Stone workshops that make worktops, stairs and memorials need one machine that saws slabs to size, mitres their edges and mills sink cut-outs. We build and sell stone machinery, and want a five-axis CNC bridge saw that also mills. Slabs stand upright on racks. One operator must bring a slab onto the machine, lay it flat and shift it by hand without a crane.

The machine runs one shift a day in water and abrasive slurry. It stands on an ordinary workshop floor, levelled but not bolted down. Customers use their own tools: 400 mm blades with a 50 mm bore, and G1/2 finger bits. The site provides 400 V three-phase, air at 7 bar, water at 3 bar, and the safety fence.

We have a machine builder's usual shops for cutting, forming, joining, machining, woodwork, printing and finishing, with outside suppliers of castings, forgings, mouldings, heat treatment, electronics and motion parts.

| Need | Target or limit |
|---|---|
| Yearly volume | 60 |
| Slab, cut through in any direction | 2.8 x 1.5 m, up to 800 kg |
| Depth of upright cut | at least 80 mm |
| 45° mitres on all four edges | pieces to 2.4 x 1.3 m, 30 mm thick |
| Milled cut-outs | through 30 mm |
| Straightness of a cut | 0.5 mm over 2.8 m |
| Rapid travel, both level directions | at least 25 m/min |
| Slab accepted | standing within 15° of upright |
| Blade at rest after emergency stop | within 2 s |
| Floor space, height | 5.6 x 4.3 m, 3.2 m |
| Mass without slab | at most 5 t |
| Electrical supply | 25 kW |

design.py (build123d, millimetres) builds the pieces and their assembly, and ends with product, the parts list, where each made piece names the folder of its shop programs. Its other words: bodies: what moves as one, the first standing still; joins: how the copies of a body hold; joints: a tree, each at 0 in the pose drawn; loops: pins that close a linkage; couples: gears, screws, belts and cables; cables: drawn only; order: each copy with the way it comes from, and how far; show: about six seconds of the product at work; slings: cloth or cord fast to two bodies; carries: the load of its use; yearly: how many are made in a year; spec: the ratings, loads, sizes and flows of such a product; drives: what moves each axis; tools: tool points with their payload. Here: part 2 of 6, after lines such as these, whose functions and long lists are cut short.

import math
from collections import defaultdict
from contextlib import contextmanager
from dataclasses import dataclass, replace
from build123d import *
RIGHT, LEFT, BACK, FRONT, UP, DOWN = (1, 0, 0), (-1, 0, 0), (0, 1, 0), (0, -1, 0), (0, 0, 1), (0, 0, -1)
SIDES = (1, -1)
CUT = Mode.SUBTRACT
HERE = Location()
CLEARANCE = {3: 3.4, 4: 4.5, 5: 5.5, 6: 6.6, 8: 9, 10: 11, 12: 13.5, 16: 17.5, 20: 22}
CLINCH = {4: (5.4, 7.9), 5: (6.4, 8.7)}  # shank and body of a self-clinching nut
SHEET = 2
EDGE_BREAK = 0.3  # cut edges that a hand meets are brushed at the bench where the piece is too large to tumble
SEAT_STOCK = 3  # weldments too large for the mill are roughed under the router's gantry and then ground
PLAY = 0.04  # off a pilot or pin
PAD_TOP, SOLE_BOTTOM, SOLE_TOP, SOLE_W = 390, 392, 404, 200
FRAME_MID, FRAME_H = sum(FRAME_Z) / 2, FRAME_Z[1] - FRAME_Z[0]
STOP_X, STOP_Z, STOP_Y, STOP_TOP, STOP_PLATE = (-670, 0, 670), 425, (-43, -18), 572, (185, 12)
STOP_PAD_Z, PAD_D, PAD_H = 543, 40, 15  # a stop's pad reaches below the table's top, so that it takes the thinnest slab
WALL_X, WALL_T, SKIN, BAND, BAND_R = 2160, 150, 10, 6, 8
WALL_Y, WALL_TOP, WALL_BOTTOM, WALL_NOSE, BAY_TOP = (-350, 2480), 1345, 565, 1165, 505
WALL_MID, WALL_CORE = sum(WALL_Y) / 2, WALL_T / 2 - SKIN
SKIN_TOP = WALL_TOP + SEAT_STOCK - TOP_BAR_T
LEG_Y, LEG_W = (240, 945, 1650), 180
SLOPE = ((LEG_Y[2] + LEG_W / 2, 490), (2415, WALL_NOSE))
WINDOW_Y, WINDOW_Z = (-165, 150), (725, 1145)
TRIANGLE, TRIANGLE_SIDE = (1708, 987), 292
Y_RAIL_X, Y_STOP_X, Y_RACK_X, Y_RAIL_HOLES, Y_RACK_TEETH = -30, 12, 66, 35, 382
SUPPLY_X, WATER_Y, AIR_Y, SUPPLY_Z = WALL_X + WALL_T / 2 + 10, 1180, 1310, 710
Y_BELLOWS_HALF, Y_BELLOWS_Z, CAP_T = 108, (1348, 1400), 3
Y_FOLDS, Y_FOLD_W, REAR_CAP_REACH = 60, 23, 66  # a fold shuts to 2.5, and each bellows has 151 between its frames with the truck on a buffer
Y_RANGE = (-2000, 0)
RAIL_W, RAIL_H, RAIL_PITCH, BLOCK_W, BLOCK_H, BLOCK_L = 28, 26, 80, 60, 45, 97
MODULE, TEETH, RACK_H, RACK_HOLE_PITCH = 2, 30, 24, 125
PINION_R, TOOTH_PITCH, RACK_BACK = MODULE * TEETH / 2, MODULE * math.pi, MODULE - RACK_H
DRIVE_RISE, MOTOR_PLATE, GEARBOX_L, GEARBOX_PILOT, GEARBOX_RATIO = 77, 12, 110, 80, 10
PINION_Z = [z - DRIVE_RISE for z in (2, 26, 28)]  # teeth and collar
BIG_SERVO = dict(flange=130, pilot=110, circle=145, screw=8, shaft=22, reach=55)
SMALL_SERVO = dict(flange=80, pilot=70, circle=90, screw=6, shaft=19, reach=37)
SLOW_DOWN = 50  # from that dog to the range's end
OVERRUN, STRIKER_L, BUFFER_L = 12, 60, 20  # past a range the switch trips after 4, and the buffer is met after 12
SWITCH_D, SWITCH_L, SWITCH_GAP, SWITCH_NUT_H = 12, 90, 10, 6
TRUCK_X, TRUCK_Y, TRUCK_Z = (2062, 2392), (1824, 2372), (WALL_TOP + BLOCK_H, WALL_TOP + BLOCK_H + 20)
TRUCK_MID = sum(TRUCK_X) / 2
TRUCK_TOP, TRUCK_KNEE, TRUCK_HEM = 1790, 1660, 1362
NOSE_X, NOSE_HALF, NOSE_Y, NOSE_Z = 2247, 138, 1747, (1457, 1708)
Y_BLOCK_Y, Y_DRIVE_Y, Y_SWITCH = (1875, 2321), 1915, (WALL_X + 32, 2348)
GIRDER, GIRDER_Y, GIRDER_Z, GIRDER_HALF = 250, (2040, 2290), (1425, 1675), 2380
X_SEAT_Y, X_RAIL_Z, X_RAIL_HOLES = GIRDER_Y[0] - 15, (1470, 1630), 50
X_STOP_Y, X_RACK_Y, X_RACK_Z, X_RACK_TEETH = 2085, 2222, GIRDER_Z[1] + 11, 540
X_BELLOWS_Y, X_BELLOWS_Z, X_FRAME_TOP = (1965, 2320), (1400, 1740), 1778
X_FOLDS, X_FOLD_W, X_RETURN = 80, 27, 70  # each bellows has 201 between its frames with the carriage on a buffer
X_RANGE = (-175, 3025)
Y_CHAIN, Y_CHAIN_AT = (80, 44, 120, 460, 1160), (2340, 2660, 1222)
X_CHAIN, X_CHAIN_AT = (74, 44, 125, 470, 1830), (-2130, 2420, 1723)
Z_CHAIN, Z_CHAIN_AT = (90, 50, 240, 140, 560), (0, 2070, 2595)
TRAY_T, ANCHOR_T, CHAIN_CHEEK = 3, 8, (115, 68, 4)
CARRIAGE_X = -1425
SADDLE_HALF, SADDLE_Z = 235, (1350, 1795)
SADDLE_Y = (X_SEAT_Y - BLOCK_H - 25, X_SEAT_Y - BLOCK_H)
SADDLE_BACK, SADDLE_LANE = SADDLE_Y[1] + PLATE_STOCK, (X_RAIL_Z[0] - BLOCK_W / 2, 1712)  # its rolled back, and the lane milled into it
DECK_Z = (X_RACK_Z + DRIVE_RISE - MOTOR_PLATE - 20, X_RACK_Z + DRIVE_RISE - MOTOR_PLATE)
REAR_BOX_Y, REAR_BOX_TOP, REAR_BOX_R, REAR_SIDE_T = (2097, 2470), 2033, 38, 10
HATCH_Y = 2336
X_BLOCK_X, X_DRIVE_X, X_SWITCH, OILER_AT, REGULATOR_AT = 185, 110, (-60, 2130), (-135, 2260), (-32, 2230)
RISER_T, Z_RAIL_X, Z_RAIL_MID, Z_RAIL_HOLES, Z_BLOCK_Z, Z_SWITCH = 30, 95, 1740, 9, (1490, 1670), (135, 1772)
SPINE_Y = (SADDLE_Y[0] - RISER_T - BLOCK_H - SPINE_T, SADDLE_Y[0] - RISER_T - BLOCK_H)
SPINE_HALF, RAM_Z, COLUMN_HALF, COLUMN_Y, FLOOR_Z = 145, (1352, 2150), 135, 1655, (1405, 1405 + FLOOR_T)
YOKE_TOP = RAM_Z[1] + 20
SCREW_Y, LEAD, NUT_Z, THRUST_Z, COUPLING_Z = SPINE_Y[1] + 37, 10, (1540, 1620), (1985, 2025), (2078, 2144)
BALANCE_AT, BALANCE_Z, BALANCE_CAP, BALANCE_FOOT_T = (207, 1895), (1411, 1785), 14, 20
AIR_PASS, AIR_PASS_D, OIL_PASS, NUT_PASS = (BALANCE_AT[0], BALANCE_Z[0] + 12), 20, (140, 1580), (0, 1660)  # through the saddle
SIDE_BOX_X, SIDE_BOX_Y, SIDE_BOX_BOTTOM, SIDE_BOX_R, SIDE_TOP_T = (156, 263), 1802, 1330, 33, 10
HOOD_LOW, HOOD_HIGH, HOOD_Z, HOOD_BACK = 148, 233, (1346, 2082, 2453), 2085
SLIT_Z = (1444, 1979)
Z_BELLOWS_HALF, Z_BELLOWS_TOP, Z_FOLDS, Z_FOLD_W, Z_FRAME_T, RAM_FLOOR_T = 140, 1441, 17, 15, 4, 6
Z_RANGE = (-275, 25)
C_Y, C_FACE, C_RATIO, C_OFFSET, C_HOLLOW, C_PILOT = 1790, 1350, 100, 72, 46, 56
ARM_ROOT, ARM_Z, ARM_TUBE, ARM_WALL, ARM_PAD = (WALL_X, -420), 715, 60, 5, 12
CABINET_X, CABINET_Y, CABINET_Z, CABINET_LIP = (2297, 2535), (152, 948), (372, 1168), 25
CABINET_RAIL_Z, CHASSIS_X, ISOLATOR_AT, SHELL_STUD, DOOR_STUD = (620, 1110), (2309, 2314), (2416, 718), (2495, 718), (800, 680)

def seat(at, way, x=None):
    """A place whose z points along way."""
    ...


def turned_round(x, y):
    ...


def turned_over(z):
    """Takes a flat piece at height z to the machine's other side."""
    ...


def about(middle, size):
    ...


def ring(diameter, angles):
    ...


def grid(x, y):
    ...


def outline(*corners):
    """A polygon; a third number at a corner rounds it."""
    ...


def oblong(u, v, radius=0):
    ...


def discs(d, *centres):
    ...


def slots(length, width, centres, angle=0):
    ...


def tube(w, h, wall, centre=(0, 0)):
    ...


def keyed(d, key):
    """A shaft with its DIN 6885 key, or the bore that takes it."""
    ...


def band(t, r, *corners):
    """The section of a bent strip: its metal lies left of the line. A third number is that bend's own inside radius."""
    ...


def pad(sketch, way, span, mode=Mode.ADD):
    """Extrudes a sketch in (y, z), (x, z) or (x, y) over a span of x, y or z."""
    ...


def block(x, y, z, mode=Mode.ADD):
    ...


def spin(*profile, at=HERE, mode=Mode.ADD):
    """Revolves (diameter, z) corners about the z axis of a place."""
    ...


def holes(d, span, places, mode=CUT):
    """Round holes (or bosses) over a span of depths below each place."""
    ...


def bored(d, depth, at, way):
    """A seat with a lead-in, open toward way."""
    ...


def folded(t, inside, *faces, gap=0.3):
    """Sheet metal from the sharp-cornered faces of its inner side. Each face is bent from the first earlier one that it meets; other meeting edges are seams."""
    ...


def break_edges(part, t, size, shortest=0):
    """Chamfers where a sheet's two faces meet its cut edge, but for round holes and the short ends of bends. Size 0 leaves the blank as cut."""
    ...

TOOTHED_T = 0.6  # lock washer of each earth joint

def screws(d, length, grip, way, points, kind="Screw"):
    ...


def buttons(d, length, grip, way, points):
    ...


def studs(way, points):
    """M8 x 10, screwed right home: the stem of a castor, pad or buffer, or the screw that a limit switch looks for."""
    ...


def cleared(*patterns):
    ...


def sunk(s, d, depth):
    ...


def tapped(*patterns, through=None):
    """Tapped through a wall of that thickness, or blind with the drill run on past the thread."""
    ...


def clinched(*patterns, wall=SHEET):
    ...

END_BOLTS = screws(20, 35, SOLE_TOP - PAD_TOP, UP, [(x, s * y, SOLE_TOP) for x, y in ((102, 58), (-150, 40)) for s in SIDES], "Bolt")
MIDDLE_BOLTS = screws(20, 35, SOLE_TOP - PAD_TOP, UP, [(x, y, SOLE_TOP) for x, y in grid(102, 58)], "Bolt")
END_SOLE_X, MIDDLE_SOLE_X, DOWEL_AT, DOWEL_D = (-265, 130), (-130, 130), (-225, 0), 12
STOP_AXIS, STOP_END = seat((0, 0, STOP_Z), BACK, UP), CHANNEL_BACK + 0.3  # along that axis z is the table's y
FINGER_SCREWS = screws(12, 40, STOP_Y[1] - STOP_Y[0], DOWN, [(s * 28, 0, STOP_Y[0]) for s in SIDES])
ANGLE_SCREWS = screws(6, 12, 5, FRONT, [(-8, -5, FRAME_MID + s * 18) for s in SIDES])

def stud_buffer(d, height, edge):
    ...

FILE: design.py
def make_stop_finger():
    """It stands up to hold the tilted slab, and lies down under the table's top for sawing."""
    edge = [(20, STOP_Z - 40, 6), (20, STOP_Z + 45), (14, STOP_Z + 95), (14, STOP_TOP, 6)]
    with BuildPart() as part:
        pad(outline(*edge, *[(-x, *rest) for x, *rest in edge[::-1]]), BACK, STOP_Y)
        pad(discs(8, (0, STOP_PAD_Z)), BACK, STOP_Y, CUT)
        cleared(FINGER_SCREWS.at(STOP_AXIS))
    return part.part


def make_slab_angle():
    with BuildPart() as part:
        pad(band(5, 6, (-26, -5), (28, -5), (28, -48)), UP, about(FRAME_MID, 76))
        cleared(ANGLE_SCREWS)
    return part.part


# ---------------------------------------------------------------- guides and rack drives

def rail_screws(count):
    return screws(8, 25, 14, UP, [(RAIL_PITCH * (i - (count - 1) / 2), 0, 14) for i in range(count)])


def block_screws(grip):
    return screws(8, grip + 10, grip, UP, [(x, y, BLOCK_H + grip) for x, y in grid(20, 20)], "Washer screw")


def rack_holes(teeth):
    return round(teeth * TOOTH_PITCH / RACK_HOLE_PITCH)


def rack_screws(count):
    return screws(6, 25, 17, UP, [(RACK_HOLE_PITCH * (i - (count - 1) / 2), -13, 17) for i in range(count)])


def servo_screws(servo):
    return screws(servo["screw"], 25, 12, UP, [(x, y, 12) for x, y in ring(servo["circle"], range(45, 360, 90))])


GEARBOX_SCREWS = screws(10, 25, MOTOR_PLATE, DOWN, [(x, y, -MOTOR_PLATE) for x, y in ring(100, range(0, 360, 90))])
MESH_SCREWS = screws(10, 30, MOTOR_PLATE, UP, [(x, y, 0) for x, y in grid(70, 72)])
DRIVE_HOLE = 126


def rail_section(play):
    w = RAIL_W / 2 + play
    side = [(w, 0), (w, 9), (w - 4, 13), (w - 4, 17), (w, 21), (w, RAIL_H + play)]
    return outline(*side, *[(-y, z) for y, z in side[::-1]])


def rail(count):
    """HGR30: 28 wide, M8 at 80 pitch."""
    with BuildPart() as part:
        pad(rail_section(0), RIGHT, about(0, RAIL_PITCH * (count - 0.5)))
        sunk(rail_screws(count), 14, 12)
    return part.part


def make_y_rail():
    return rail(Y_RAIL_HOLES)


def make_x_rail():
    return rail(X_RAIL_HOLES)


def make_z_rail():
    return rail(Z_RAIL_HOLES)


def make_ball_block():
    """HGH30CA with its end seals: four M8, 10 deep, on 40 x 40."""
    with BuildPart() as part:
        block(about(0, 70), about(0, BLOCK_W), (6, BLOCK_H))
        block(about(0, BLOCK_L), about(0, 58), (6, BLOCK_H - 1.5))
        pad(rail_section(0.04), RIGHT, about(0, BLOCK_L), CUT)
        holes(8, (0, 10), block_screws(0).seats)
    return part.part


def rack(teeth):
    """24 x 24, with a tooth gap at its middle; the pitch line is y = 0."""
    lean, flank = math.tan(math.radians(20)), TOOTH_PITCH / 4 + 0.06
    tooth = [(flank - 2.5 * lean, -2.5), (flank + 2 * lean, 2), (TOOTH_PITCH - flank - 2 * lean, 2), (TOOTH_PITCH - flank + 2.5 * lean, -2.5)]
    edge = [(TOOTH_PITCH * i + x, y) for i in range(-teeth // 2, teeth // 2) for x, y in tooth]
    with BuildPart() as part:
        pad(outline((edge[0][0], RACK_BACK), (edge[-1][0], RACK_BACK), *edge[::-1]), UP, (0, RACK_H))
        sunk(rack_screws(rack_holes(teeth)), 11, 7)
    return part.part


def make_y_rack():
    return rack(Y_RACK_TEETH)


def make_x_rack():
    return rack(X_RACK_TEETH)


def make_pinion():
    base = PINION_R * math.cos(math.radians(20))
    involute = lambda r: math.tan(a := math.acos(min(1, base / r))) - a
    half = lambda r: math.pi / 2 / TEETH + involute(PINION_R) - involute(r) - 0.001
    radii = [PINION_R + MODULE * k for k in (-1.25, -0.85, -0.5, 0, 0.5, 1)]
    flanks = [(r, -half(r)) for r in radii] + [(r, half(r)) for r in radii[::-1]]
    corners = [(r * math.sin(a + math.tau * k / TEETH), -r * math.cos(a + math.tau * k / TEETH)) for k in range(TEETH) for r, a in flanks]
    with BuildPart() as part:
        pad(outline(*corners), UP, PINION_Z[:2])
        pad(discs(45), UP, PINION_Z[1:])
        pad(keyed(24.97, 8), UP, (-DRIVE_RISE, 0), CUT)
    return part.part


def make_gearbox_case():
    """Size 120 planetary reducer with a 130 servo flange."""
    with BuildPart() as part:
        spin((35.1, -4), (GEARBOX_PILOT - PLAY, -4), (GEARBOX_PILOT - PLAY, 0), (115, 0), (115, GEARBOX_L - 24), (35.1, GEARBOX_L - 24))
        pad(oblong(about(0, 130), about(0, 130), 8), UP, (GEARBOX_L - 24, GEARBOX_L))
        spin((0, 10), (70.1, 10), (70.1, GEARBOX_L - 12), (40, GEARBOX_L - 12), (40, GEARBOX_L - 6), (110.1, GEARBOX_L - 6), (110.1, GEARBOX_L), (0, GEARBOX_L), mode=CUT)
        tapped(GEARBOX_SCREWS, servo_screws(BIG_SERVO).at(Pos(0, 0, GEARBOX_L)))
    return part.part


def make_gearbox_output():
    with BuildPart() as part:
        spin((0, PINION_Z[2]), (35, PINION_Z[2]), (35, 10.1), (70, 10.1), (70, 48), (0, 48))
        pad(keyed(25, 8), UP, PINION_Z[::2])
    return part.part


def make_gearbox_input():
    with BuildPart() as part:
        pad(discs(70), UP, (48.1, GEARBOX_L - 12.1))
        pad(keyed(BIG_SERVO["shaft"], 6), UP, (GEARBOX_L - BIG_SERVO["reach"] - 1, GEARBOX_L), CUT)
    return part.part


def servo_case(servo, length):
    """Flange, frame with room for the key at each corner, encoder cap and two keyed sockets."""
    flange, fixing = servo["flange"], servo_screws(servo)
    with BuildPart() as part:
        pad(oblong(about(0, flange), about(0, flange), 6), UP, (0, length - 25))
        for x, y in grid(flange / 2, flange / 2):
            block(about(x, flange - 0.707 * servo["circle"] + 2.2 * fixing.d), about(y, flange - 0.707 * servo["circle"] + 2.2 * fixing.d), (12, length), CUT)
        pad(discs(0.66 * flange), UP, (length - 25, length))
        pad(discs(servo["pilot"] - PLAY), UP, (-4, 0))
        pad(discs(20, (0, length - 42), (0, length - 72)), RIGHT, (flange / 2 - 1, flange / 2 + 16))
        pad(discs(servo["shaft"] + 6.1), UP, (-4, 20), CUT)
        pad(discs(flange / 2 + 0.1), UP, (20, 105), CUT)
        cleared(fixing)
    return part.part


def make_rotor(servo):
    with BuildPart() as part:
        spin((0, -4), (servo["shaft"] + 6, -4), (servo["shaft"] + 6, 20.1), (servo["flange"] / 2, 20.1), (servo["flange"] / 2, 104.9), (0, 104.9))
        pad(keyed(servo["shaft"], 6), UP, (-servo["reach"], -4))
    return part.part


def make_travel_servo():
    return servo_case(BIG_SERVO, 155)


def make_lift_servo():
    return servo_case(BIG_SERVO, 205)


def make_swivel_servo():
    return servo_case(SMALL_SERVO, 140)


def make_tilt_servo():
    return servo_case(SMALL_SERVO, 175)


def make_motor_plate():
    """Its slots set the pinion's mesh."""
    with BuildPart() as part:
        pad(oblong(about(0, 170), about(0, 180), 8), UP, (-MOTOR_PLATE, 0))
        bored(GEARBOX_PILOT, MOTOR_PLATE, (0, 0, 0), UP)
        pad(slots(15, 11, [(p.position.X, p.position.Y) for p in MESH_SCREWS.seats], 90), UP, (-MOTOR_PLATE, 0), CUT)
        cleared(GEARBOX_SCREWS)
    return part.part


BUFFER_SEAT = seat((0, 0, 20), LEFT)
STOP_BLOCK_SCREWS = screws(8, 30, 20, UP, [(x, 0, 20) for x in (32, 56)])


def overrun(travel):
    return travel[0] - OVERRUN, travel[1] + OVERRUN


def dogs(travel):
    """A limit dog past each end of a rack axis, and a slow-down dog ahead of it."""
    return *overrun(travel), travel[0] + SLOW_DOWN, travel[1] - SLOW_DOWN


def end_stops(middle, travel):
    """The two stop blocks of an axis that runs along the x of a place."""
    return [middle * Rot(0, 0, turn) * Pos((travel[1] - travel[0] + STRIKER_L) / 2 + OVERRUN + BUFFER_L, 0, 0) for turn in (0, 180)]


def make_stop_block():
    with BuildPart() as part:
        pad(outline((0, 0), (70, 0), (70, 20), (20, 20, 3), (20, 30), (0, 30)), BACK, about(0, 20))
        cleared(STOP_BLOCK_SCREWS)
        tapped(studs(LEFT, [BUFFER_SEAT.position]))
    return part.part


def make_buffer():
    return stud_buffer(20, BUFFER_L, 3)


def make_striker():
    """Welded under a truck or the deck, it meets the buffers."""
    with BuildPart() as part:
        block(about(0, STRIKER_L), about(0, 20), (-40, 0))
    return part.part


def make_limit_switch():
    """Inductive, M12 x 1; it is set 2 from the head of a dog screw, and locked by its nut."""
    with BuildPart() as part:
        pad(discs(SWITCH_D), UP, (0, SWITCH_L))
    return part.part


def pleated(section, way, span, count, width):
    """Cloth in folds of that width; section(depth) is its outline so far in from the crests."""
    plane, steps = {RIGHT: Plane.YZ, BACK: Plane.XZ, UP: Plane.XY}[way], 2 * count
    step = (span[1] - span[0]) / steps
    faces = [plane * section(depth).face() for depth in (0, math.sqrt(width ** 2 - step ** 2))]
    loft([Pos(Vector(way) * (span[0] + step * i)) * faces[i % 2] for i in range(steps + 1)], ruled=True)


def chain_screws(chain, beside=False):
    """Through the flanges at a chain's upper (moving) and lower end: over and under it, or beside it."""
    width, height, radius, upper, lower = chain
    v, u = (0, width / 2 + 10) if beside else (height / 2 + 10, 0)
    return [screws(5, 12, 4, RIGHT, [(4 - run, y + s * v, s * u) for s in SIDES]) for run, y in ((upper, radius), (lower, -radius))]


def chain(sizes, beside=False):
    """An energy chain in its own frame: the bend is about z, and both runs go toward -x. Its shelves and dividers are left out."""
    width, height, radius, upper, lower = sizes
    with BuildLine() as path:
        Line((-upper, radius), (0, radius))
        CenterArc((0, 0), radius, 90, -180)
        Line((0, -radius), (-lower, -radius))
    line = Wire(path.edges())
    count = round(line.length / 56)
    joints, links = ([seat(line @ (i / count), UP, line % (i / count)) for i in steps] for steps in (range(1, count), [i + 0.5 for i in range(count)]))
    with BuildSketch() as cheek:
        add(outline((-upper, radius + height / 2), (radius + height / 2, radius + height / 2), (radius + height / 2, -radius - height / 2), (-lower, -radius - height / 2),
                    (-lower, height / 2 - radius), (0, height / 2 - radius), (0, radius - height / 2), (-upper, radius - height / 2)))
        Rectangle(2 * radius, 4 * radius, align=(Align.MIN, Align.CENTER), mode=CUT)
        with BuildSketch():
            Circle(radius + height / 2)
            Circle(radius - height / 2, mode=CUT)
            Rectangle(2 * radius, 4 * radius, align=(Align.MAX, Align.CENTER), mode=CUT)
        with Locations(*[p * Pos(0, s * height / 2) for p in joints for s in SIDES]):
            Rectangle(7, 7, rotation=45, mode=CUT)
    with BuildSketch() as bars:
        with Locations(*[p * Pos(0, s * (height / 2 - 3)) for p in links for s in SIDES]):
            Rectangle(30, 4)
    with BuildPart() as part:
        for s in SIDES:
            pad(cheek.sketch, UP, (s * (width / 2 - 7), s * (width / 2 - 1)))
        pad(bars.sketch, UP, about(0, width - 8))
        holes(13, (-width / 2, 2 - width / 2), joints, Mode.ADD)
        holes(13, (width / 2 - 2, width / 2), joints, Mode.ADD)
        for run, y in ((upper, radius), (lower, -radius)):
            block((-run, 4 - run), about(y, height + 40 * (not beside)), about(0, width + 40 * beside))
            block((-run, 4 - run), about(y, height - 10), about(0, width - 14), CUT)
        cleared(*chain_screws(sizes, beside))
    return part.part


def make_y_chain():
    return chain(Y_CHAIN)


def make_x_chain():
    return chain(X_CHAIN)


def make_z_chain():
    return chain(Z_CHAIN, True)


def make_chain_anchor():
    """A chain's end flange is screwed to this."""
    with BuildPart() as part:
        pad(oblong(about(0, 96), about(0, 86), 4), RIGHT, (-ANCHOR_T, 0))
        pad(oblong(about(0, 34), about(0, 60), 4), RIGHT, (-ANCHOR_T, 0), CUT)
        pad(discs(5, *[(s * (Y_CHAIN[1] / 2 + 10), 0) for s in SIDES]), RIGHT, (-ANCHOR_T, 0), CUT)
    return part.part


Y_CHAIN_PLACE = seat(Y_CHAIN_AT, RIGHT, BACK)
X_CHAIN_PLACE = seat(X_CHAIN_AT, BACK, LEFT)
Z_CHAIN_PLACE = seat(Z_CHAIN_AT, RIGHT, UP)


# ---------------------------------------------------------------- walls

Y_RAIL = Pos(Y_RAIL_X, WALL_MID, WALL_TOP) * Rot(0, 0, 90)
Y_RACK = Pos(Y_RACK_X, WALL_MID, WALL_TOP) * Rot(0, 0, -90)
Y_DOGS = studs(UP, [(Y_SWITCH[0] - WALL_X, Y_SWITCH[1] + travel, WALL_TOP) for travel in dogs(Y_RANGE)])
Y_STOPS = end_stops(Pos(Y_STOP_X, WALL_MID, WALL_TOP) * Rot(0, 0, 90), Y_RANGE)
CAP_SCREWS = [buttons(6, 12, CAP_T, (s, 0, 0), [(s * (WALL_T / 2 + CAP_T), WALL_Y[0] + 26, z) for z in (1195, 1260)]) for s in SIDES]
CAP_Y = WALL_Y[0] - CAP_T
BELLOWS_CAP_SCREWS = buttons(5, 8, CAP_T, FRONT, [(x, CAP_Y - CAP_T, Y_BELLOWS_Z[1] - 14) for x in (-80, 0, 80)])
REAR_CAP = Pos(0, -REAR_CAP_REACH, 0)
Y_SHOULDERS = [(-WALL_T / 2, Y_RAIL_X - RAIL_W / 2), (Y_RACK_X + RACK_BACK - 4, Y_RACK_X + RACK_BACK)]
FRAME_T = 6
WALL_END = turned_round(0, WALL_MID)
ARM_SCREWS = screws(10, 25, 14, FRONT, [(ARM_ROOT[0] + x, WALL_Y[0] - ARM_PAD - 14, ARM_Z - 90 + z) for x, z in grid(58, 32)])
CABINET_SCREWS = screws(8, 30, CHASSIS_X[1] - CABINET_X[0] + SHEET, RIGHT, [(CHASSIS_X[1], y, z) for y in (215, 885) for z in CABINET_RAIL_Z])
SUPPLY_PLACES = [seat((SUPPLY_X, y, SUPPLY_Z), RIGHT, BACK) for y in (WATER_Y, AIR_Y)]
SUPPLY_SCREWS, SUPPLY_RISE = screws(6, 12, 4, UP, [(s * 40, 0, 4) for s in SIDES]), 60
EARTH_SCREW = screws(5, 8, TOOTHED_T, RIGHT, [(SUPPLY_X + TOOTHED_T, (WATER_Y + AIR_Y) / 2, SUPPLY_Z + 38)])


def front_edge():
    leg = LEG_Y[0] - LEG_W / 2
    return [(WALL_Y[0], SKIN_TOP), (WALL_Y[0], WALL_BOTTOM), (leg, WALL_BOTTOM), (leg, SOLE_TOP)]


def bay_edge(k):
    front, back = LEG_Y[k] + LEG_W / 2, LEG_Y[k + 1] - LEG_W / 2
    return [(front, SOLE_TOP), (front, BAY_TOP), (back, BAY_TOP), (back, SOLE_TOP)]


def rear_edge():
    return [(SLOPE[0][0], SOLE_TOP), *SLOPE, (WALL_Y[1], WALL_NOSE), (WALL_Y[1], SKIN_TOP)]


def triangle():
    y, z = TRIANGLE
    return [(y, z - TRIANGLE_SIDE), (y, z), (y + TRIANGLE_SIDE, z)]


def make_wall_skin(edge=EDGE_BREAK):
    def rounded(edge, *radii):
        return [edge[0], *[(*p, r) for p, r in zip(edge[1:], radii)], edge[-1]]
    inner, outer, span = BAND_R, BAND_R + BAND, about(0, SKIN)
    with BuildPart() as part:
        pad(outline(*rounded(front_edge(), outer, inner), *rounded(bay_edge(0), inner, inner), *rounded(bay_edge(1), inner, inner), *rounded(rear_edge(), inner, inner, outer)), RIGHT, span)
        pad(oblong(WINDOW_Y, WINDOW_Z, inner), RIGHT, span, CUT)
        pad(outline(*rounded(triangle(), inner)), RIGHT, span, CUT)
        pad(discs(6, *[(p.position.Y, p.position.Z) for p in CAP_SCREWS[0].at(HERE, WALL_END).seats]), RIGHT, span, CUT)
        break_edges(part, SKIN, edge)
    return part.part


def wall_band(edge):
    with BuildPart() as part:
        pad(band(BAND, BAND_R, *edge), RIGHT, (-WALL_CORE, WALL_CORE))
    return part.part


def make_front_band():
    return wall_band(front_edge())


def make_bay_band():
    return wall_band(bay_edge(0))


def make_rear_band():
    return wall_band(rear_edge())


def make_window_liner():
    middle = sum(WINDOW_Z) / 2 + 0.2
    return wall_band([(WINDOW_Y[0], middle), (WINDOW_Y[0], WINDOW_Z[1]), (WINDOW_Y[1], WINDOW_Z[1]), (WINDOW_Y[1], middle)])


def make_corner_liner():
    return wall_band(triangle())


def make_slope_liner():
    return wall_band(triangle()[::-2])


def make_wall_rib():
    with BuildPart() as part:
        pad(oblong((-WALL_CORE, WALL_CORE), (BAY_TOP + BAND, SKIN_TOP)), BACK, about(0, SKIN))
        pad(slots(150, 60, [(0, z) for z in (680, 920, 1160)], 90), BACK, about(0, SKIN), CUT)
    return part.part


def make_top_bar():
    """The right wall's; turned end for end it is the left one's. Rail and rack each lie against a shoulder."""
    with BuildPart() as part:
        block(about(0, WALL_T), WALL_Y, (SKIN_TOP, WALL_TOP))
        for shoulder in Y_SHOULDERS:
            block(shoulder, WALL_Y, (WALL_TOP, WALL_TOP + SEAT_STOCK))
        tapped(rail_screws(Y_RAIL_HOLES).at(Y_RAIL), rack_screws(rack_holes(Y_RACK_TEETH)).at(Y_RACK), STOP_BLOCK_SCREWS.at(*Y_STOPS), through=WALL_TOP - SKIN_TOP)
        tapped(Y_DOGS, studs(UP, [(p.position.X, 2 * WALL_MID - p.position.Y, WALL_TOP) for p in Y_DOGS.seats]), through=WALL_TOP - SKIN_TOP)
    return part.part


def make_end_sole():
    with BuildPart() as part:
        pad(oblong(END_SOLE_X, about(0, SOLE_W), 5), UP, (SOLE_BOTTOM, SOLE_TOP))
        cleared(END_BOLTS)
        pad(discs(DOWEL_D, DOWEL_AT), UP, (SOLE_BOTTOM, SOLE_TOP), CUT)
    return part.part


def make_middle_sole():
    with BuildPart() as part:
        pad(oblong(MIDDLE_SOLE_X, about(0, SOLE_W), 5), UP, (SOLE_BOTTOM, SOLE_TOP))
        cleared(MIDDLE_BOLTS)
    return part.part


def make_end_shim():
    """It is built up or thinned with foils until both Y rails lie level, before the dowel is reamed."""
    with BuildPart() as part:
        pad(oblong(END_SOLE_X, about(0, SOLE_W), 5), UP, (PAD_TOP, SOLE_BOTTOM))
        cleared(END_BOLTS)
        pad(discs(DOWEL_D + 4, DOWEL_AT), UP, (PAD_TOP, SOLE_BOTTOM), CUT)
    return part.part


def make_middle_shim():
    with BuildPart() as part:
        pad(oblong(MIDDLE_SOLE_X, about(0, SOLE_W), 5), UP, (PAD_TOP, SOLE_BOTTOM))
        cleared(MIDDLE_BOLTS)
    return part.part


def make_curved_gusset():
    face, size = -WALL_T / 2, 165
    with BuildPart() as part:
        pad(oblong((face - size - 10, face), (SOLE_TOP, SOLE_TOP + size)), BACK, about(0, 12))
        pad(discs(2 * size, (face - size - 25, SOLE_TOP + size + 15)), BACK, about(0, 12), CUT)
    return part.part


def make_outer_gusset():
    face = WALL_T / 2
    with BuildPart() as part:
        pad(outline((face, SOLE_TOP), (face + 50, SOLE_TOP), (face + 50, SOLE_TOP + 12), (face + 10, SOLE_TOP + 105), (face, SOLE_TOP + 105)), BACK, about(0, 12))
    return part.part


def wall_cap(bottom, place=HERE):
    """Its face takes the bellows at that place; one that stands off the wall's end is carried by tapered wings."""
    y, half, step = CAP_Y + place.position.Y, WALL_T / 2, 1300
    low = bottom if y == CAP_Y else step - 40
    edge = [(half, low), (half, step - 6), (half - 6, step - 6), (half - 6, step), (Y_BELLOWS_HALF + 3, step), (Y_BELLOWS_HALF + 3, Y_BELLOWS_Z[1])]
    face = [(x, y, z) for x, z in edge] + [(-x, y, z) for x, z in edge[::-1]]
    taper = [] if y == CAP_Y else [(y + 20, low), (CAP_Y, bottom)]
    wings = [[(s * half, *p) for p in [(y, low), *taper, (CAP_Y + 48, bottom), (CAP_Y + 48, step - 6), (y, step - 6)]] for s in SIDES]
    with BuildPart() as part:
        folded(CAP_T, (0, 0, step), face, *wings)
        cleared(*CAP_SCREWS, BELLOWS_CAP_SCREWS.at(place))
    return part.part


def make_front_cap():
    return wall_cap(1120)


def make_rear_cap():
    return wall_cap(WALL_NOSE, REAR_CAP)


def bellows_truck_screws(y, steps=SIDES):
    return buttons(5, 12, FRAME_T, FRONT, [(k * (TRUCK_MID - WALL_X), y - FRAME_T, TRUCK_Z[1] + 9) for k in steps])


def y_bellows(end, cap=HERE):
    """From the wall's cap to the truck at y = end, with a frame at each end."""
    (hem, top), half, start = Y_BELLOWS_Z, Y_BELLOWS_HALF, CAP_Y + cap.position.Y

    def section(depth):
        w, z = half - depth, top - depth
        return outline((-w, hem), (-w, z), (w, z), (w, hem), (w - 3, hem), (w - 3, z - 3), (3 - w, z - 3), (3 - w, hem))
    with BuildPart() as part:
        pleated(section, BACK, (start + FRAME_T, end - FRAME_T), Y_FOLDS, Y_FOLD_W)
        for span, height in (((start, start + FRAME_T), top), ((end - FRAME_T, end), TRUCK_Z[1] + 18)):
            block((-half - 1, half + 1), span, (hem - 1, height + 0.5))
            block((22 - half, half - 22), span, (hem - 1, top - 22), CUT)
        tapped(BELLOWS_CAP_SCREWS.at(cap), through=FRAME_T)
        cleared(bellows_truck_screws(end))
    return part.part


FRONT_BELLOWS_END, REAR_BELLOWS_END = TRUCK_Y[0] - SHEET, 2 * WALL_MID - TRUCK_Y[1] - SHEET


def make_front_bellows():
    return y_bellows(FRONT_BELLOWS_END)


def make_rear_bellows():
    return y_bellows(REAR_BELLOWS_END, REAR_CAP)


def make_y_tray(edge=EDGE_BREAK):
    x, y, z = Y_CHAIN_AT
    width, height, radius, _, lower = Y_CHAIN
    floor = z - radius - height / 2 - TRAY_T
    with BuildPart() as part:
        pad(band(TRAY_T, 3, (WALL_X + WALL_T / 2, floor + 110), (WALL_X + WALL_T / 2, floor), (x + width / 2 + 22, floor), (x + width / 2 + 22, floor + 40)), BACK, (y - lower - 30, WALL_Y[1] - 60))
        block(about(x, 86.4), (y - lower - ANCHOR_T, y - lower + 16), (floor, floor + TRAY_T), CUT)
        break_edges(part, TRAY_T, edge)
    return part.part


def make_cabinet_rail():
    z = CABINET_RAIL_Z[0]
    with BuildPart() as part:
        block((WALL_X + WALL_T / 2, CABINET_X[0] - SHEET), (CABINET_Y[0] + 20, CABINET_Y[1] - 20), about(z, 20))
        tapped(replace(CABINET_SCREWS, seats=CABINET_SCREWS.seats[::2]))
    return part.part


def make_supply_pad():
    """It carries the water and air inlets and the frame's earth screw."""
    with BuildPart() as part:
        pad(oblong((WATER_Y - 55, AIR_Y + 55), about(SUPPLY_Z, 100), 6), RIGHT, (WALL_X + WALL_T / 2, SUPPLY_X))
        tapped(SUPPLY_SCREWS.at(*SUPPLY_PLACES), EARTH_SCREW, through=10)
    return part.part


def supply_foot():
    pad(oblong(about(0, 100), about(0, 50), 5), UP, (0, SUPPLY_SCREWS.grip))
    cleared(SUPPLY_SCREWS)


def make_water_inlet():
    """Ball valve and strainer with two hose tails."""
    with BuildPart() as part:
        supply_foot()
        block(about(0, 32), about(0, 40), (0, SUPPLY_RISE + 26))
        pad(discs(32, (0, SUPPLY_RISE)), BACK, about(0, 110))
        pad(slots(100, 18, [(0, 38)], 90), UP, (SUPPLY_RISE + 26, SUPPLY_RISE + 32))
    return part.part


def make_air_unit():
    """Shut-off valve, filter bowl, regulator and gauge."""
    with BuildPart() as part:
        supply_foot()
        block(about(0, 60), about(0, 50), (0, SUPPLY_RISE + 28))
        pad(discs(46, (0, SUPPLY_RISE)), BACK, (-140, -25))
        pad(discs(38, (0, SUPPLY_RISE)), BACK, (25, 75))
        pad(discs(42), UP, (SUPPLY_RISE + 28, SUPPLY_RISE + 46))
    return part.part


def make_arm_pad():
    with BuildPart() as part:
        pad(oblong(about(ARM_ROOT[0], WALL_T - 4), about(ARM_Z - 85, 100), 6), BACK, (WALL_Y[0] - ARM_PAD, WALL_Y[0]))
        tapped(ARM_SCREWS, through=ARM_PAD)
    return part.part


# ---------------------------------------------------------------- trucks and bridge

Y_DRIVE = Pos(WALL_X, 0, 0) * Y_RACK * Pos(WALL_MID - Y_DRIVE_Y, PINION_R, DRIVE_RISE)
Y_BLOCKS = [Pos(WALL_X + Y_RAIL_X, y, WALL_TOP) * Rot(0, 0, 90) for y in Y_BLOCK_Y]
GIRDER_MID = sum(GIRDER_Y) / 2
SEAT_X, SEAT_ROWS = about(2275, 200), about(GIRDER_MID, GIRDER + 42)
SEAT_SCREWS = screws(16, 35, 15, UP, [(x, y, GIRDER_Z[0]) for x in (2195, 2275, 2355) for y in SEAT_ROWS])
SEAT_DOWELS = [(2235, y) for y in SEAT_ROWS]
TRUCK_COVER_SCREWS = [buttons(6, 12, SHEET, (s, 0, 0), [(x + s * SHEET, y, sum(TRUCK_Z) / 2) for y in (1850, rear)]) for s, x, rear in zip(SIDES, TRUCK_X[::-1], (2345, 1935))]
WRAP_NUTS = [bellows_truck_screws(end, (-2, 0, 2)).at(flip) for end, flip in ((FRONT_BELLOWS_END, HERE), (REAR_BELLOWS_END, WALL_END))]
TRUCK_SLOT, TRUCK_PASS = (2364, 1930), (2335, 1660)
X_RAILS = [seat((0, X_SEAT_Y, z), FRONT, RIGHT) for z in X_RAIL_Z]
X_RACK, STRIP_W = Pos(X_DRIVE_X, X_RACK_Y, X_RACK_Z), 40
RAIL_STRIP_HOLES, RACK_STRIP_HOLES = X_RAIL_HOLES // 2, 9  # the strips are in lengths that lie within the gantry's travel
RAIL_STRIP_L, RACK_STRIP_L = RAIL_STRIP_HOLES * RAIL_PITCH, RACK_STRIP_HOLES * RACK_HOLE_PITCH
TRUCK_CLAMP_HOLE = (2315, 2345)  # it holds the plate down on the mill
X_STOPS = end_stops(Pos(CARRIAGE_X + sum(X_RANGE) / 2, X_STOP_Y, GIRDER_Z[1]), X_RANGE)
X_DOGS = studs(UP, [(CARRIAGE_X + X_SWITCH[0] + travel, X_SWITCH[1], GIRDER_Z[1]) for travel in dogs(X_RANGE)])
X_BELLOWS_HOLES = [(y, X_FRAME_TOP - 13) for y in (2020, 2280)]
TRAY_HALF, TRAY_ARM_X = 1800, (-1700, -1050, -400, 400, 1050, 1700)
X_TRAY_FLOOR = X_CHAIN_AT[2] - X_CHAIN[2] - X_CHAIN[1] / 2 - TRAY_T

def make_truck_plate(edge=EDGE_BREAK):
    """Milled on both faces. The right-hand one; the left one lies upside down."""
    drive = Y_DRIVE.position
    with BuildPart() as part:
        pad(oblong(TRUCK_X, TRUCK_Y, 4), UP, TRUCK_Z)
        pad(discs(DRIVE_HOLE, (drive.X, drive.Y)), UP, TRUCK_Z, CUT)
        pad(slots(130, 32, [TRUCK_SLOT], 90), UP, TRUCK_Z, CUT)
        pad(discs(SWITCH_D, Y_SWITCH), UP, TRUCK_Z, CUT)
        pad(discs(CLEARANCE[8], TRUCK_CLAMP_HOLE), UP, TRUCK_Z, CUT)
        pad(discs(DOWEL_D, *SEAT_DOWELS), UP, TRUCK_Z, CUT)
        cleared(block_screws(20).at(*Y_BLOCKS))
        tapped(MESH_SCREWS.at(Y_DRIVE), SEAT_SCREWS, through=20)
        tapped(*TRUCK_COVER_SCREWS)
        break_edges(part, TRUCK_Z[1] - TRUCK_Z[0], edge)
    return part.part


def make_pinion_guard():
    """It hangs under a truck or the deck, open toward the rack; the origin is on the pinion's axis."""
    w, low, inner = DRIVE_HOLE / 2 + 5, -49, -14
    corners = [(inner, -w), (w, -w), (w, w), (inner, w)]
    with BuildPart() as part:
        folded(SHEET, (0, 0, low / 2), [(*p, low) for p in corners], *[[(*p, low), (*q, low), (*q, 0), (*p, 0)] for p, q in zip(corners, corners[1:])])
    return part.part


def truck_profile(hem):
    (front, back), rise = TRUCK_Y, TRUCK_TOP - SHEET - TRUCK_KNEE
    return [(front, hem), (front, TRUCK_KNEE), (front + rise, TRUCK_KNEE + rise), (back - 32, TRUCK_KNEE + rise), (back, TRUCK_KNEE + rise - 32), (back, hem)]


def make_truck_wrap(edge=EDGE_BREAK):
    """Drawn about its own middle plane."""
    half = (TRUCK_X[1] - TRUCK_X[0]) / 2 + SHEET
    with BuildPart() as part:
        pad(band(SHEET, SHEET, *truck_profile(TRUCK_Z[0] - 5)), RIGHT, (-half, half))
        pad(oblong(about(0, 200), (NOSE_Z[0] + 30, TRUCK_KNEE - 30), 10), BACK, (TRUCK_Y[0] - SHEET, TRUCK_Y[0]), CUT)
        clinched(*WRAP_NUTS)
        break_edges(part, SHEET, edge)
    return part.part


def truck_side(inner, edge):
    """The inner one is open downward over girder and leads, so that the cover lifts off them."""
    corners, span = truck_profile(TRUCK_HEM), about(0, SHEET)
    with BuildPart() as part:
        pad(outline(corners[0], *[(*c, SHEET) for c in corners[1:-1]], corners[-1]), RIGHT, span)
        pad(discs(CLEARANCE[6], *[(p.position.Y, p.position.Z) for p in TRUCK_COVER_SCREWS[inner].seats]), RIGHT, span, CUT)
        if inner:
            pad(oblong((GIRDER_Y[0] - 6, TRUCK_PASS[0] + 22), (TRUCK_HEM - 20, TRUCK_PASS[1] + 38), 6), RIGHT, span, CUT)
            pad(discs(CLINCH[5][0], *X_BELLOWS_HOLES), RIGHT, span, CUT)
        break_edges(part, SHEET, edge)
    return part.part


def make_truck_inner_side(edge=EDGE_BREAK):
    return truck_side(True, edge)


def make_truck_outer_side(edge=EDGE_BREAK):
    return truck_side(False, edge)


def make_truck_nose():
    (low, high), y, w, wall = NOSE_Z, NOSE_Y, NOSE_HALF, TRUCK_Y[0] - SHEET
    knee = TRUCK_KNEE + 1
    edge = [(wall, low), (y, low), (y, high - 22), (y + 22, high), (wall + high - knee, high)]
    strips = [[(-w, *a), (w, *a), (w, *b), (-w, *b)] for a, b in zip(edge, edge[1:])]
    cheeks = [[(s * w, *p) for p in [*edge, (wall, knee)]] for s in SIDES]
    with BuildPart() as part:
        folded(SHEET, (0, wall, 1550), *strips[1:], strips[0], *cheeks)
        pad(discs(6, *[(13 * i, 1505 + 13 * j) for i in range(-9, 10) for j in range(9)]), BACK, (y - SHEET, y), CUT)
    return part.part


def make_girder():
    with BuildPart() as part:
        pad(tube(GIRDER, GIRDER, 10, (GIRDER_MID, sum(GIRDER_Z) / 2)), RIGHT, about(0, 2 * GIRDER_HALF))
        tapped(X_DOGS, STOP_BLOCK_SCREWS.at(*X_STOPS), through=10)
    return part.part


def make_girder_rib():
    """Welded into each end of the girder."""
    inside = GIRDER - 20
    with BuildPart() as part:
        pad(oblong(about(0, inside), about(0, inside), 12), RIGHT, about(0, 10))
        pad(discs(80), RIGHT, about(0, 10), CUT)
    return part.part


def make_girder_seat():
    with BuildPart() as part:
        pad(oblong(SEAT_X, about(GIRDER_MID, GIRDER + 76)), UP, (TRUCK_Z[1], GIRDER_Z[0]))
        pad(discs(DOWEL_D, *SEAT_DOWELS), UP, (TRUCK_Z[1], GIRDER_Z[0]), CUT)
        cleared(SEAT_SCREWS)
    return part.part


def make_rail_strip():
    """In the frame of its rail, which stands on its shoulder."""
    length = about(0, RAIL_STRIP_L)
    with BuildPart() as part:
        block(length, about(0, STRIP_W), (X_SEAT_Y - GIRDER_Y[0], 0))
        block(length, (-STRIP_W / 2, -RAIL_W / 2), (0, SEAT_STOCK))
        tapped(rail_screws(RAIL_STRIP_HOLES), through=GIRDER_Y[0] - X_SEAT_Y)
    return part.part


def make_rack_strip():
    """In the frame of its rack, whose back lies against its shoulder."""
    length = about(0, RACK_STRIP_L)
    with BuildPart() as part:
        block(length, (MODULE - STRIP_W, MODULE), (GIRDER_Z[1] - X_RACK_Z, 0))
        block(length, (MODULE - STRIP_W, RACK_BACK), (0, SEAT_STOCK))
        tapped(rack_screws(RACK_STRIP_HOLES), through=X_RACK_Z - GIRDER_Z[1])
    return part.part


def make_tray_arm():
    with BuildPart() as part:
        pad(outline((GIRDER_Y[1], X_TRAY_FLOOR), (GIRDER_Y[1], X_TRAY_FLOOR - 120), (X_CHAIN_AT[1] + 50, X_TRAY_FLOOR - 20), (X_CHAIN_AT[1] + 50, X_TRAY_FLOOR)), RIGHT, about(0, 10))
    return part.part


def tray(span):
    y, half, floor = X_CHAIN_AT[1], X_CHAIN[0] / 2 + 24, X_TRAY_FLOOR
    pad(band(TRAY_T, 3, (y - half, floor + 45), (y - half, floor), (y + half, floor), (y + half, floor + 45)), RIGHT, span)


def make_x_tray(edge=EDGE_BREAK):
    end = X_CHAIN_AT[0] + X_CHAIN[4]
    with BuildPart() as part:
        tray((-TRAY_HALF, 0))
        block((end - 16, end + ANCHOR_T), about(X_CHAIN_AT[1], 86.4), (X_TRAY_FLOOR, X_TRAY_FLOOR + TRAY_T), CUT)
        break_edges(part, TRAY_T, edge)
    return part.part


def make_cable_tray(edge=EDGE_BREAK):
    with BuildPart() as part:
        tray((0, TRAY_HALF))
        break_edges(part, TRAY_T, edge)
    return part.part


def x_bellows_span(side):
    return sorted((CARRIAGE_X + side * SADDLE_HALF, side * (TRUCK_X[0] - SHEET)))


def x_bellows_screws(side):
    ends = zip(x_bellows_span(side), (1, -1))
    return [buttons(5, 12, FRAME_T, (s, 0, 0), [(x + s * FRAME_T, y, z) for y, z in X_BELLOWS_HOLES]) for x, s in ends]


def x_bellows(side):
    (front, back), (low, top), (start, end) = X_BELLOWS_Y, X_BELLOWS_Z, x_bellows_span(side)

    def section(depth):
        y, a, b = front + depth, low + depth, top - depth
        return outline((back, b), (y, b), (y, a), (front + X_RETURN, a), (front + X_RETURN, a + 3), (y + 3, a + 3), (y + 3, b - 3), (back, b - 3))
    with BuildPart() as part:
        pleated(section, RIGHT, (start + FRAME_T, end - FRAME_T), X_FOLDS, X_FOLD_W)
        for span in ((start, start + FRAME_T), (end - FRAME_T, end)):
            pad(outline((back + 1, X_FRAME_TOP), (front - 1, X_FRAME_TOP), (front - 1, low - 1), (front + X_RETURN + 1, low - 1), (front + X_RETURN + 1, low + 24),
                        (front + 28, low + 24), (front + 28, top - 26), (back + 1, top - 26)), RIGHT, span)
        cleared(*x_bellows_screws(side))
    return part.part


def make_right_bellows():
    return x_bellows(1)


def make_left_bellows():
    return x_bellows(-1)


# ---------------------------------------------------------------- carriage

CARRIAGE = Pos(CARRIAGE_X, 0, 0)
X_DRIVE = X_RACK * Pos(0, PINION_R, DRIVE_RISE)
X_BLOCKS = [Pos(s * X_BLOCK_X, 0, 0) * rail_place for rail_place in X_RAILS for s in SIDES]
Z_RAILS = [seat((s * Z_RAIL_X, SPINE_Y[1], Z_RAIL_MID), BACK, UP) for s in SIDES]
Z_BLOCKS = [Pos(0, 0, z - Z_RAIL_MID) * rail_place for rail_place in Z_RAILS for z in Z_BLOCK_Z]
Z_BLOCK_SCREWS = block_screws(RISER_T + 25).at(*Z_BLOCKS)
NUT_HOUSING_SCREWS = screws(10, 40, 25, BACK, [(x, SADDLE_Y[1], sum(NUT_Z) / 2 + z) for x, z in grid(42, 20)])
NUT_SCREWS = screws(8, 25, 12, UP, [(x, SCREW_Y + y, NUT_Z[1] + 12) for x, y in ring(65, (0, 45, 135, 180, 225, 315))])
BALANCE_HOLES = [(BALANCE_AT[0] + x, BALANCE_AT[1] + y) for x, y in grid(36, 36)]
BALANCE_SCREWS = screws(10, 35, BALANCE_FOOT_T, DOWN, [(*p, BALANCE_Z[0] - BALANCE_FOOT_T) for p in BALANCE_HOLES])
ROD_SCREW = screws(12, 40, 20, UP, [(*BALANCE_AT, YOKE_TOP)])
BALANCE_SIDES = [HERE, turned_round(0, BALANCE_AT[1])]
FOOT_MID = BALANCE_Z[0] - BALANCE_FOOT_T / 2
SIDE_BOX_SCREWS = [buttons(5, 10, SHEET, FRONT, [(195, SIDE_BOX_Y - SHEET, FOOT_MID)]), buttons(5, 10, SHEET, RIGHT, [(SIDE_BOX_X[1] + SHEET, BALANCE_AT[1], FOOT_MID)])]
SIDE_TOP_Z = (BALANCE_Z[1], BALANCE_Z[1] + SIDE_TOP_T)
SIDE_TOP_SCREWS = buttons(10, 25, SIDE_TOP_T, UP, [(*p, SIDE_TOP_Z[1]) for p in BALANCE_HOLES[2:]])
SIDE_RIM_SCREWS = buttons(5, 10, SHEET, RIGHT, [(SIDE_BOX_X[1] + SHEET, y, sum(SIDE_TOP_Z) / 2) for y in (1895, 1945)])
SADDLE_T, REAR_SIDE_X = SADDLE_BACK - SADDLE_Y[0], SADDLE_HALF - REAR_SIDE_T / 2
FOOT_SCREWS = screws(10, 50, SADDLE_T, BACK, [(x, SADDLE_BACK, FOOT_MID) for x in (189, 221)])
BOTH_FEET = [HERE, turned_over(FOOT_MID)]
DECK_SCREWS = screws(10, 50, SADDLE_T, FRONT, [(s * x, SADDLE_Y[0], sum(DECK_Z) / 2) for s in SIDES for x in (95, 210)])
GUSSET_SCREWS = screws(6, 40, SADDLE_T, FRONT, [(s * REAR_SIDE_X, SADDLE_Y[0], SADDLE_Z[1] - 18) for s in SIDES])
LID_SCREWS = buttons(5, 10, SHEET, UP, [(s * REAR_SIDE_X, y, REAR_BOX_TOP + SHEET) for s in SIDES for y in (2170, HATCH_Y - 20)])
HATCH_SCREWS = [buttons(5, 10, SHEET, UP, [(s * REAR_SIDE_X, HATCH_Y + 20, REAR_BOX_TOP + SHEET) for s in SIDES]),
                buttons(5, 10, SHEET, BACK, [(s * REAR_SIDE_X, REAR_BOX_Y[1] + SHEET, DECK_Z[1] + 30) for s in SIDES])]
Z_BELLOWS_Y = (SPINE_Y[1] + 1.5, SADDLE_Y[0] - 1.5)
Z_BELLOWS_SCREWS = screws(5, 30, 25, BACK, [(s * 35, SADDLE_Y[1], Z_BELLOWS_TOP + 11) for s in SIDES])
Z_FRAME_SCREWS = screws(4, 10, Z_FRAME_T, UP, [(s * x, y, RAM_Z[0] + Z_FRAME_T) for s in SIDES for x, y in ((Z_BELLOWS_HALF - 24, 1916), (50, Z_BELLOWS_Y[1] - 24))])
OILER_SCREWS = screws(6, 16, 5, UP, [(OILER_AT[0], OILER_AT[1] + s * 72, DECK_Z[1] + 5) for s in SIDES])
REGULATOR_SCREWS = screws(6, 16, 5, UP, [(REGULATOR_AT[0], REGULATOR_AT[1] + s * 42, DECK_Z[1] + 5) for s in SIDES])
Z_CHAIN_SCREWS = [s.at(Z_CHAIN_PLACE) for s in chain_screws(Z_CHAIN, True)]


def make_saddle():
    """Its front is milled all over, and a lane in its back, on whose edge the lower ball blocks stand. Nothing is welded to it."""
    span = (SADDLE_Y[0], SADDLE_BACK)
    with BuildPart() as part:
        pad(oblong(about(0, 2 * SADDLE_HALF), SADDLE_Z), BACK, span)
        block(about(0, 2 * SADDLE_HALF), (SADDLE_Y[1], SADDLE_BACK), SADDLE_LANE, CUT)
        pad(discs(SWITCH_D, Z_SWITCH), BACK, span, CUT)
        pad(discs(AIR_PASS_D, *[(s * AIR_PASS[0], AIR_PASS[1]) for s in SIDES]), BACK, span, CUT)
        pad(discs(14, NUT_PASS, *[(s * OIL_PASS[0], OIL_PASS[1]) for s in SIDES]), BACK, span, CUT)
        cleared(block_screws(25).at(*X_BLOCKS), Z_BLOCK_SCREWS, NUT_HOUSING_SCREWS, FOOT_SCREWS.at(*BOTH_FEET), DECK_SCREWS, GUSSET_SCREWS, Z_BELLOWS_SCREWS)
    return part.part


def make_deck():
    drive = X_DRIVE.position
    with BuildPart() as part:
        block(about(0, 2 * SADDLE_HALF), (SADDLE_BACK, REAR_BOX_Y[1]), DECK_Z)
        pad(discs(DRIVE_HOLE, (drive.X, drive.Y)), UP, DECK_Z, CUT)
        pad(discs(SWITCH_D, X_SWITCH), UP, DECK_Z, CUT)
        pad(oblong(about(0, 150), about(SADDLE_Y[1], 70), 8), UP, DECK_Z, CUT)  # for the air and oil lines
        tapped(MESH_SCREWS.at(X_DRIVE), OILER_SCREWS, REGULATOR_SCREWS, through=20)
        tapped(DECK_SCREWS)
    return part.part


def make_rear_box_side(edge=EDGE_BREAK):
    """It is the gusset between saddle and deck too."""
    (front, back), span = REAR_BOX_Y, (SADDLE_HALF - REAR_SIDE_T, SADDLE_HALF)
    y, z = X_CHAIN_AT[1], X_CHAIN_AT[2] + X_CHAIN[2]
    with BuildPart() as part:
        pad(outline((SADDLE_BACK, DECK_Z[1]), (back, DECK_Z[1]), (back, REAR_BOX_TOP, REAR_BOX_R), (front, REAR_BOX_TOP, REAR_BOX_R), (front, SADDLE_Z[1]), (SADDLE_BACK, SADDLE_Z[1])), RIGHT, span)
        pad(oblong(about(y, 60), about(z, 34), 4), RIGHT, span, CUT)
        pad(discs(5, *X_BELLOWS_HOLES, *[(y, z + s * (X_CHAIN[1] / 2 + 10)) for s in SIDES]), RIGHT, span, CUT)
        tapped(LID_SCREWS, *HATCH_SCREWS, GUSSET_SCREWS)
        break_edges(part, REAR_SIDE_T, edge)
    return part.part


def make_chain_cheek():
    """Two of these keep the X chain's end in line."""
    length, height, thick = CHAIN_CHEEK
    with BuildPart() as part:
        pad(oblong((-SADDLE_HALF - length, -SADDLE_HALF), about(X_CHAIN_AT[2] + X_CHAIN[2], height)), BACK, about(0, thick))
    return part.part


def make_rear_box_lid(edge=EDGE_BREAK):
    """Its slot is open to the rear, so that it comes off the leads."""
    front = REAR_BOX_Y[0]
    with BuildPart() as part:
        pad(band(SHEET, REAR_BOX_R, (front, SADDLE_Z[1] + 2), (front, REAR_BOX_TOP), (HATCH_Y - 1, REAR_BOX_TOP)), RIGHT, about(0, 2 * SADDLE_HALF))
        pad(oblong(about(0, 76), (Z_CHAIN_AT[1] + Z_CHAIN[2] - 20, HATCH_Y + 20), 6), UP, (REAR_BOX_TOP, REAR_BOX_TOP + SHEET), CUT)
        cleared(LID_SCREWS)
        clinched(Z_CHAIN_SCREWS[1])
        break_edges(part, SHEET, edge)
    return part.part


def make_rear_box_hatch(edge=EDGE_BREAK):
    """Four screws open the box, to fill the oiler and to set the balance regulator."""
    back = REAR_BOX_Y[1]
    with BuildPart() as part:
        pad(band(SHEET, REAR_BOX_R, (HATCH_Y, REAR_BOX_TOP), (back, REAR_BOX_TOP), (back, DECK_Z[0])), RIGHT, about(0, 2 * SADDLE_HALF))
        cleared(*HATCH_SCREWS)
        break_edges(part, SHEET, edge)
    return part.part


def make_oiler():
    """Metering pump for the carriage's blocks and the ball nut; the trucks' blocks are greased by hand."""
    x, y = OILER_AT
    with BuildPart() as part:
        pad(oblong(about(x, 90), about(y, 170), 6), UP, (DECK_Z[1], DECK_Z[1] + 5))
        pad(oblong(about(x, 90), about(y, 110), 10), UP, (DECK_Z[1] + 5, DECK_Z[1] + 130))
        pad(oblong(about(x, 70), about(y, 90), 6), UP, (DECK_Z[1] + 130, DECK_Z[1] + 180))
        pad(discs(32, (x, y + 25)), UP, (DECK_Z[1] + 180, DECK_Z[1] + 192))  # filler cap
        cleared(OILER_SCREWS)
    return part.part


def make_balance_regulator():
    """Set to 0.35 MPa, at which the two cylinders carry ram and head; it vents as they sink."""
    x, y = REGULATOR_AT
    with BuildPart() as part:
        pad(oblong(about(x, 60), about(y, 104), 6), UP, (DECK_Z[1], DECK_Z[1] + 5))
        pad(oblong(about(x, 60), about(y, 60), 6), UP, (DECK_Z[1] + 5, DECK_Z[1] + 60))
        pad(discs(36, REGULATOR_AT), UP, (DECK_Z[1] + 60, DECK_Z[1] + 88))
        cleared(REGULATOR_SCREWS)
    return part.part


def make_riser():
    """It makes room for the ball nut."""
    with BuildPart() as part:
        block(about(Z_RAIL_X, 60), (SADDLE_Y[0] - RISER_T, SADDLE_Y[0]), (Z_BLOCK_Z[0] - 40, Z_BLOCK_Z[1] + 40))
        cleared(Z_BLOCK_SCREWS)
    return part.part


def make_nut_housing():
    with BuildPart() as part:
        block(about(0, 110), (SADDLE_Y[0] - 70, SADDLE_Y[0]), NUT_Z)
        bored(50, NUT_Z[1] - NUT_Z[0], (0, SCREW_Y, NUT_Z[1]), UP)
        tapped(NUT_HOUSING_SCREWS, NUT_SCREWS)
    return part.part


def make_ball_nut():
    """DIN 69051 form B, 32 x 10."""
    axis, top = (0, SCREW_Y), NUT_Z[1]
    with BuildPart() as part:
        pad(discs(80, axis), UP, (top, top + 12))
        block(about(0, 80), about(SCREW_Y, 62), (top, top + 12), Mode.INTERSECT)
        pad(discs(50 - PLAY, axis), UP, (NUT_Z[0] + 2, top))
        pad(discs(32.05, axis), UP, (NUT_Z[0], top + 12), CUT)
        cleared(NUT_SCREWS)
    return part.part


def make_balance_foot():
    (inner, outer), span = SIDE_BOX_X, about(FOOT_MID, BALANCE_FOOT_T)
    with BuildPart() as part:
        pad(outline((inner, SADDLE_Y[0]), (inner, SIDE_BOX_Y), (outer, SIDE_BOX_Y, SIDE_BOX_R), (outer, SADDLE_Y[0])), UP, span)
        cleared(BALANCE_SCREWS)
        tapped(*SIDE_BOX_SCREWS, FOOT_SCREWS)
    return part.part


def make_balance_barrel():
    """ISO 21287 air cylinder, bore 80; the ends of its stroke stop the ram 10 past its range."""
    (x, y), (low, high) = BALANCE_AT, BALANCE_Z
    with BuildPart() as part:
        pad(oblong(about(x, 96), about(y, 96), 10), UP, BALANCE_Z)
        pad(discs(80, BALANCE_AT), UP, (low + BALANCE_CAP, high - BALANCE_CAP), CUT)
        pad(discs(25.1, BALANCE_AT), UP, (high - BALANCE_CAP, high), CUT)
        tapped(BALANCE_SCREWS, SIDE_TOP_SCREWS.at(HERE, turned_round(x, y)))
    return part.part


def make_balance_rod():
    piston = BALANCE_Z[1] - BALANCE_CAP - Z_RANGE[1] - 10
    with BuildPart() as part:
        spin((0, piston - 26), (79.9, piston - 26), (79.9, piston), (25, piston), (25, RAM_Z[1]), (0, RAM_Z[1]), at=Pos(*BALANCE_AT, 0))
        tapped(ROD_SCREW)
    return part.part


def make_right_side_box(edge=EDGE_BREAK):
    inner, outer = SIDE_BOX_X
    with BuildPart() as part:
        pad(band(SHEET, SIDE_BOX_R, (outer, X_BELLOWS_Y[0] - 3), (outer, SIDE_BOX_Y), (inner, SIDE_BOX_Y)), UP, (SIDE_BOX_BOTTOM, SIDE_TOP_Z[1]))
        cleared(*SIDE_BOX_SCREWS, SIDE_RIM_SCREWS)
        break_edges(part, SHEET, edge)
    return part.part


def mirrored(piece):
    with BuildPart() as part:
        add(piece)
        mirror(about=Plane.YZ, mode=Mode.REPLACE)
    return part.part


def make_left_side_box(edge=EDGE_BREAK):
    return mirrored(make_right_side_box(edge))


def make_side_box_top():
    (inner, outer), back, span = SIDE_BOX_X, SADDLE_Y[0] - 1, SIDE_TOP_Z
    with BuildPart() as part:
        pad(outline((inner, back), (inner, SIDE_BOX_Y), (outer, SIDE_BOX_Y, SIDE_BOX_R), (outer, back)), UP, span)
        pad(slots(230, 30, [(BALANCE_AT[0], BALANCE_AT[1] + 100)], 90), UP, span, CUT)
        cleared(SIDE_TOP_SCREWS)
        tapped(SIDE_RIM_SCREWS)
    return part.part


def make_z_bellows():
    """It keeps the blade's spray off the Z rails and the ball screw; the spine is its fourth side."""
    (front, back), low, top = Z_BELLOWS_Y, RAM_Z[0], Z_BELLOWS_TOP

    def section(depth, t=2):
        w, y = Z_BELLOWS_HALF - depth, back - depth
        return outline((-w, front), (t - w, front), (t - w, y - t), (w - t, y - t), (w - t, front), (w, front), (w, y), (-w, y))
    with BuildPart() as part:
        pleated(section, UP, (low + Z_FRAME_T, top - Z_FRAME_T), Z_FOLDS, Z_FOLD_W)
        for span in ((low, low + Z_FRAME_T), (top - Z_FRAME_T, top)):
            pad(section(-0.5, Z_FOLD_W + 3), UP, span)
        pad(discs(16, *[(p.position.X, p.position.Y) for p in Z_FRAME_SCREWS.seats]), UP, (low, low + Z_FRAME_T))
        block(about(0, 100), (SADDLE_Y[0] - 6, SADDLE_Y[0]), (top - 2, top + 20))
        tapped(Z_BELLOWS_SCREWS, through=6)
        cleared(Z_FRAME_SCREWS)
    return part.part


# ---------------------------------------------------------------- ram

Z_SERVO = Pos(0, SCREW_Y, YOKE_TOP)
C_SERVO = Pos(0, C_Y - C_OFFSET, FLOOR_Z[1])
Z_DOGS = studs(BACK, [(Z_SWITCH[0], SPINE_Y[1], Z_SWITCH[1] - travel) for travel in overrun(Z_RANGE)])
NIP = 0.1  # the bearings stand this far out of their seat, so that the cap clamps them
THRUST_FACE = THRUST_Z[0] - NIP
THRUST_SCREWS = screws(8, 70, 58, BACK, [(x, SPINE_Y[1] + 58, sum(THRUST_Z) / 2 + z) for x, z in grid(44, 10)])
THRUST_CAP_SCREWS = screws(5, 16, 8 + NIP, DOWN, [(x, SCREW_Y + y, THRUST_FACE - 8) for x, y in grid(23, 23)])
COUPLING_GUARD_SCREWS = [buttons(5, 8, SHEET, (s, 0, 0), [(s * (55 + SHEET), SCREW_Y, sum(THRUST_Z) / 2)]) for s in SIDES]
SWIVEL_SCREWS = screws(8, 55, 40, DOWN, [(x, C_Y + y, FLOOR_Z[0] - 40) for x, y in ring(174, (0, 45, 135, 180, 225, 315))])
LAMP_SCREWS = screws(5, 10, 4, FRONT, [(0, COLUMN_Y - 4, z) for z in (SLIT_Z[0] - 50, SLIT_Z[1] + 50)])
HOOD_BOSS = (1750, 1388)
HOOD_LOW_SCREWS = [buttons(6, 12, SHEET, (s, 0, 0), [(s * (HOOD_LOW + SHEET), *HOOD_BOSS)]) for s in SIDES]
HOOD_HIGH_SCREWS = [buttons(6, 12, SHEET, (s, 0, 0), [(s * (HOOD_HIGH + SHEET), y, YOKE_TOP - 10) for y in (1960, 2050)]) for s in SIDES]
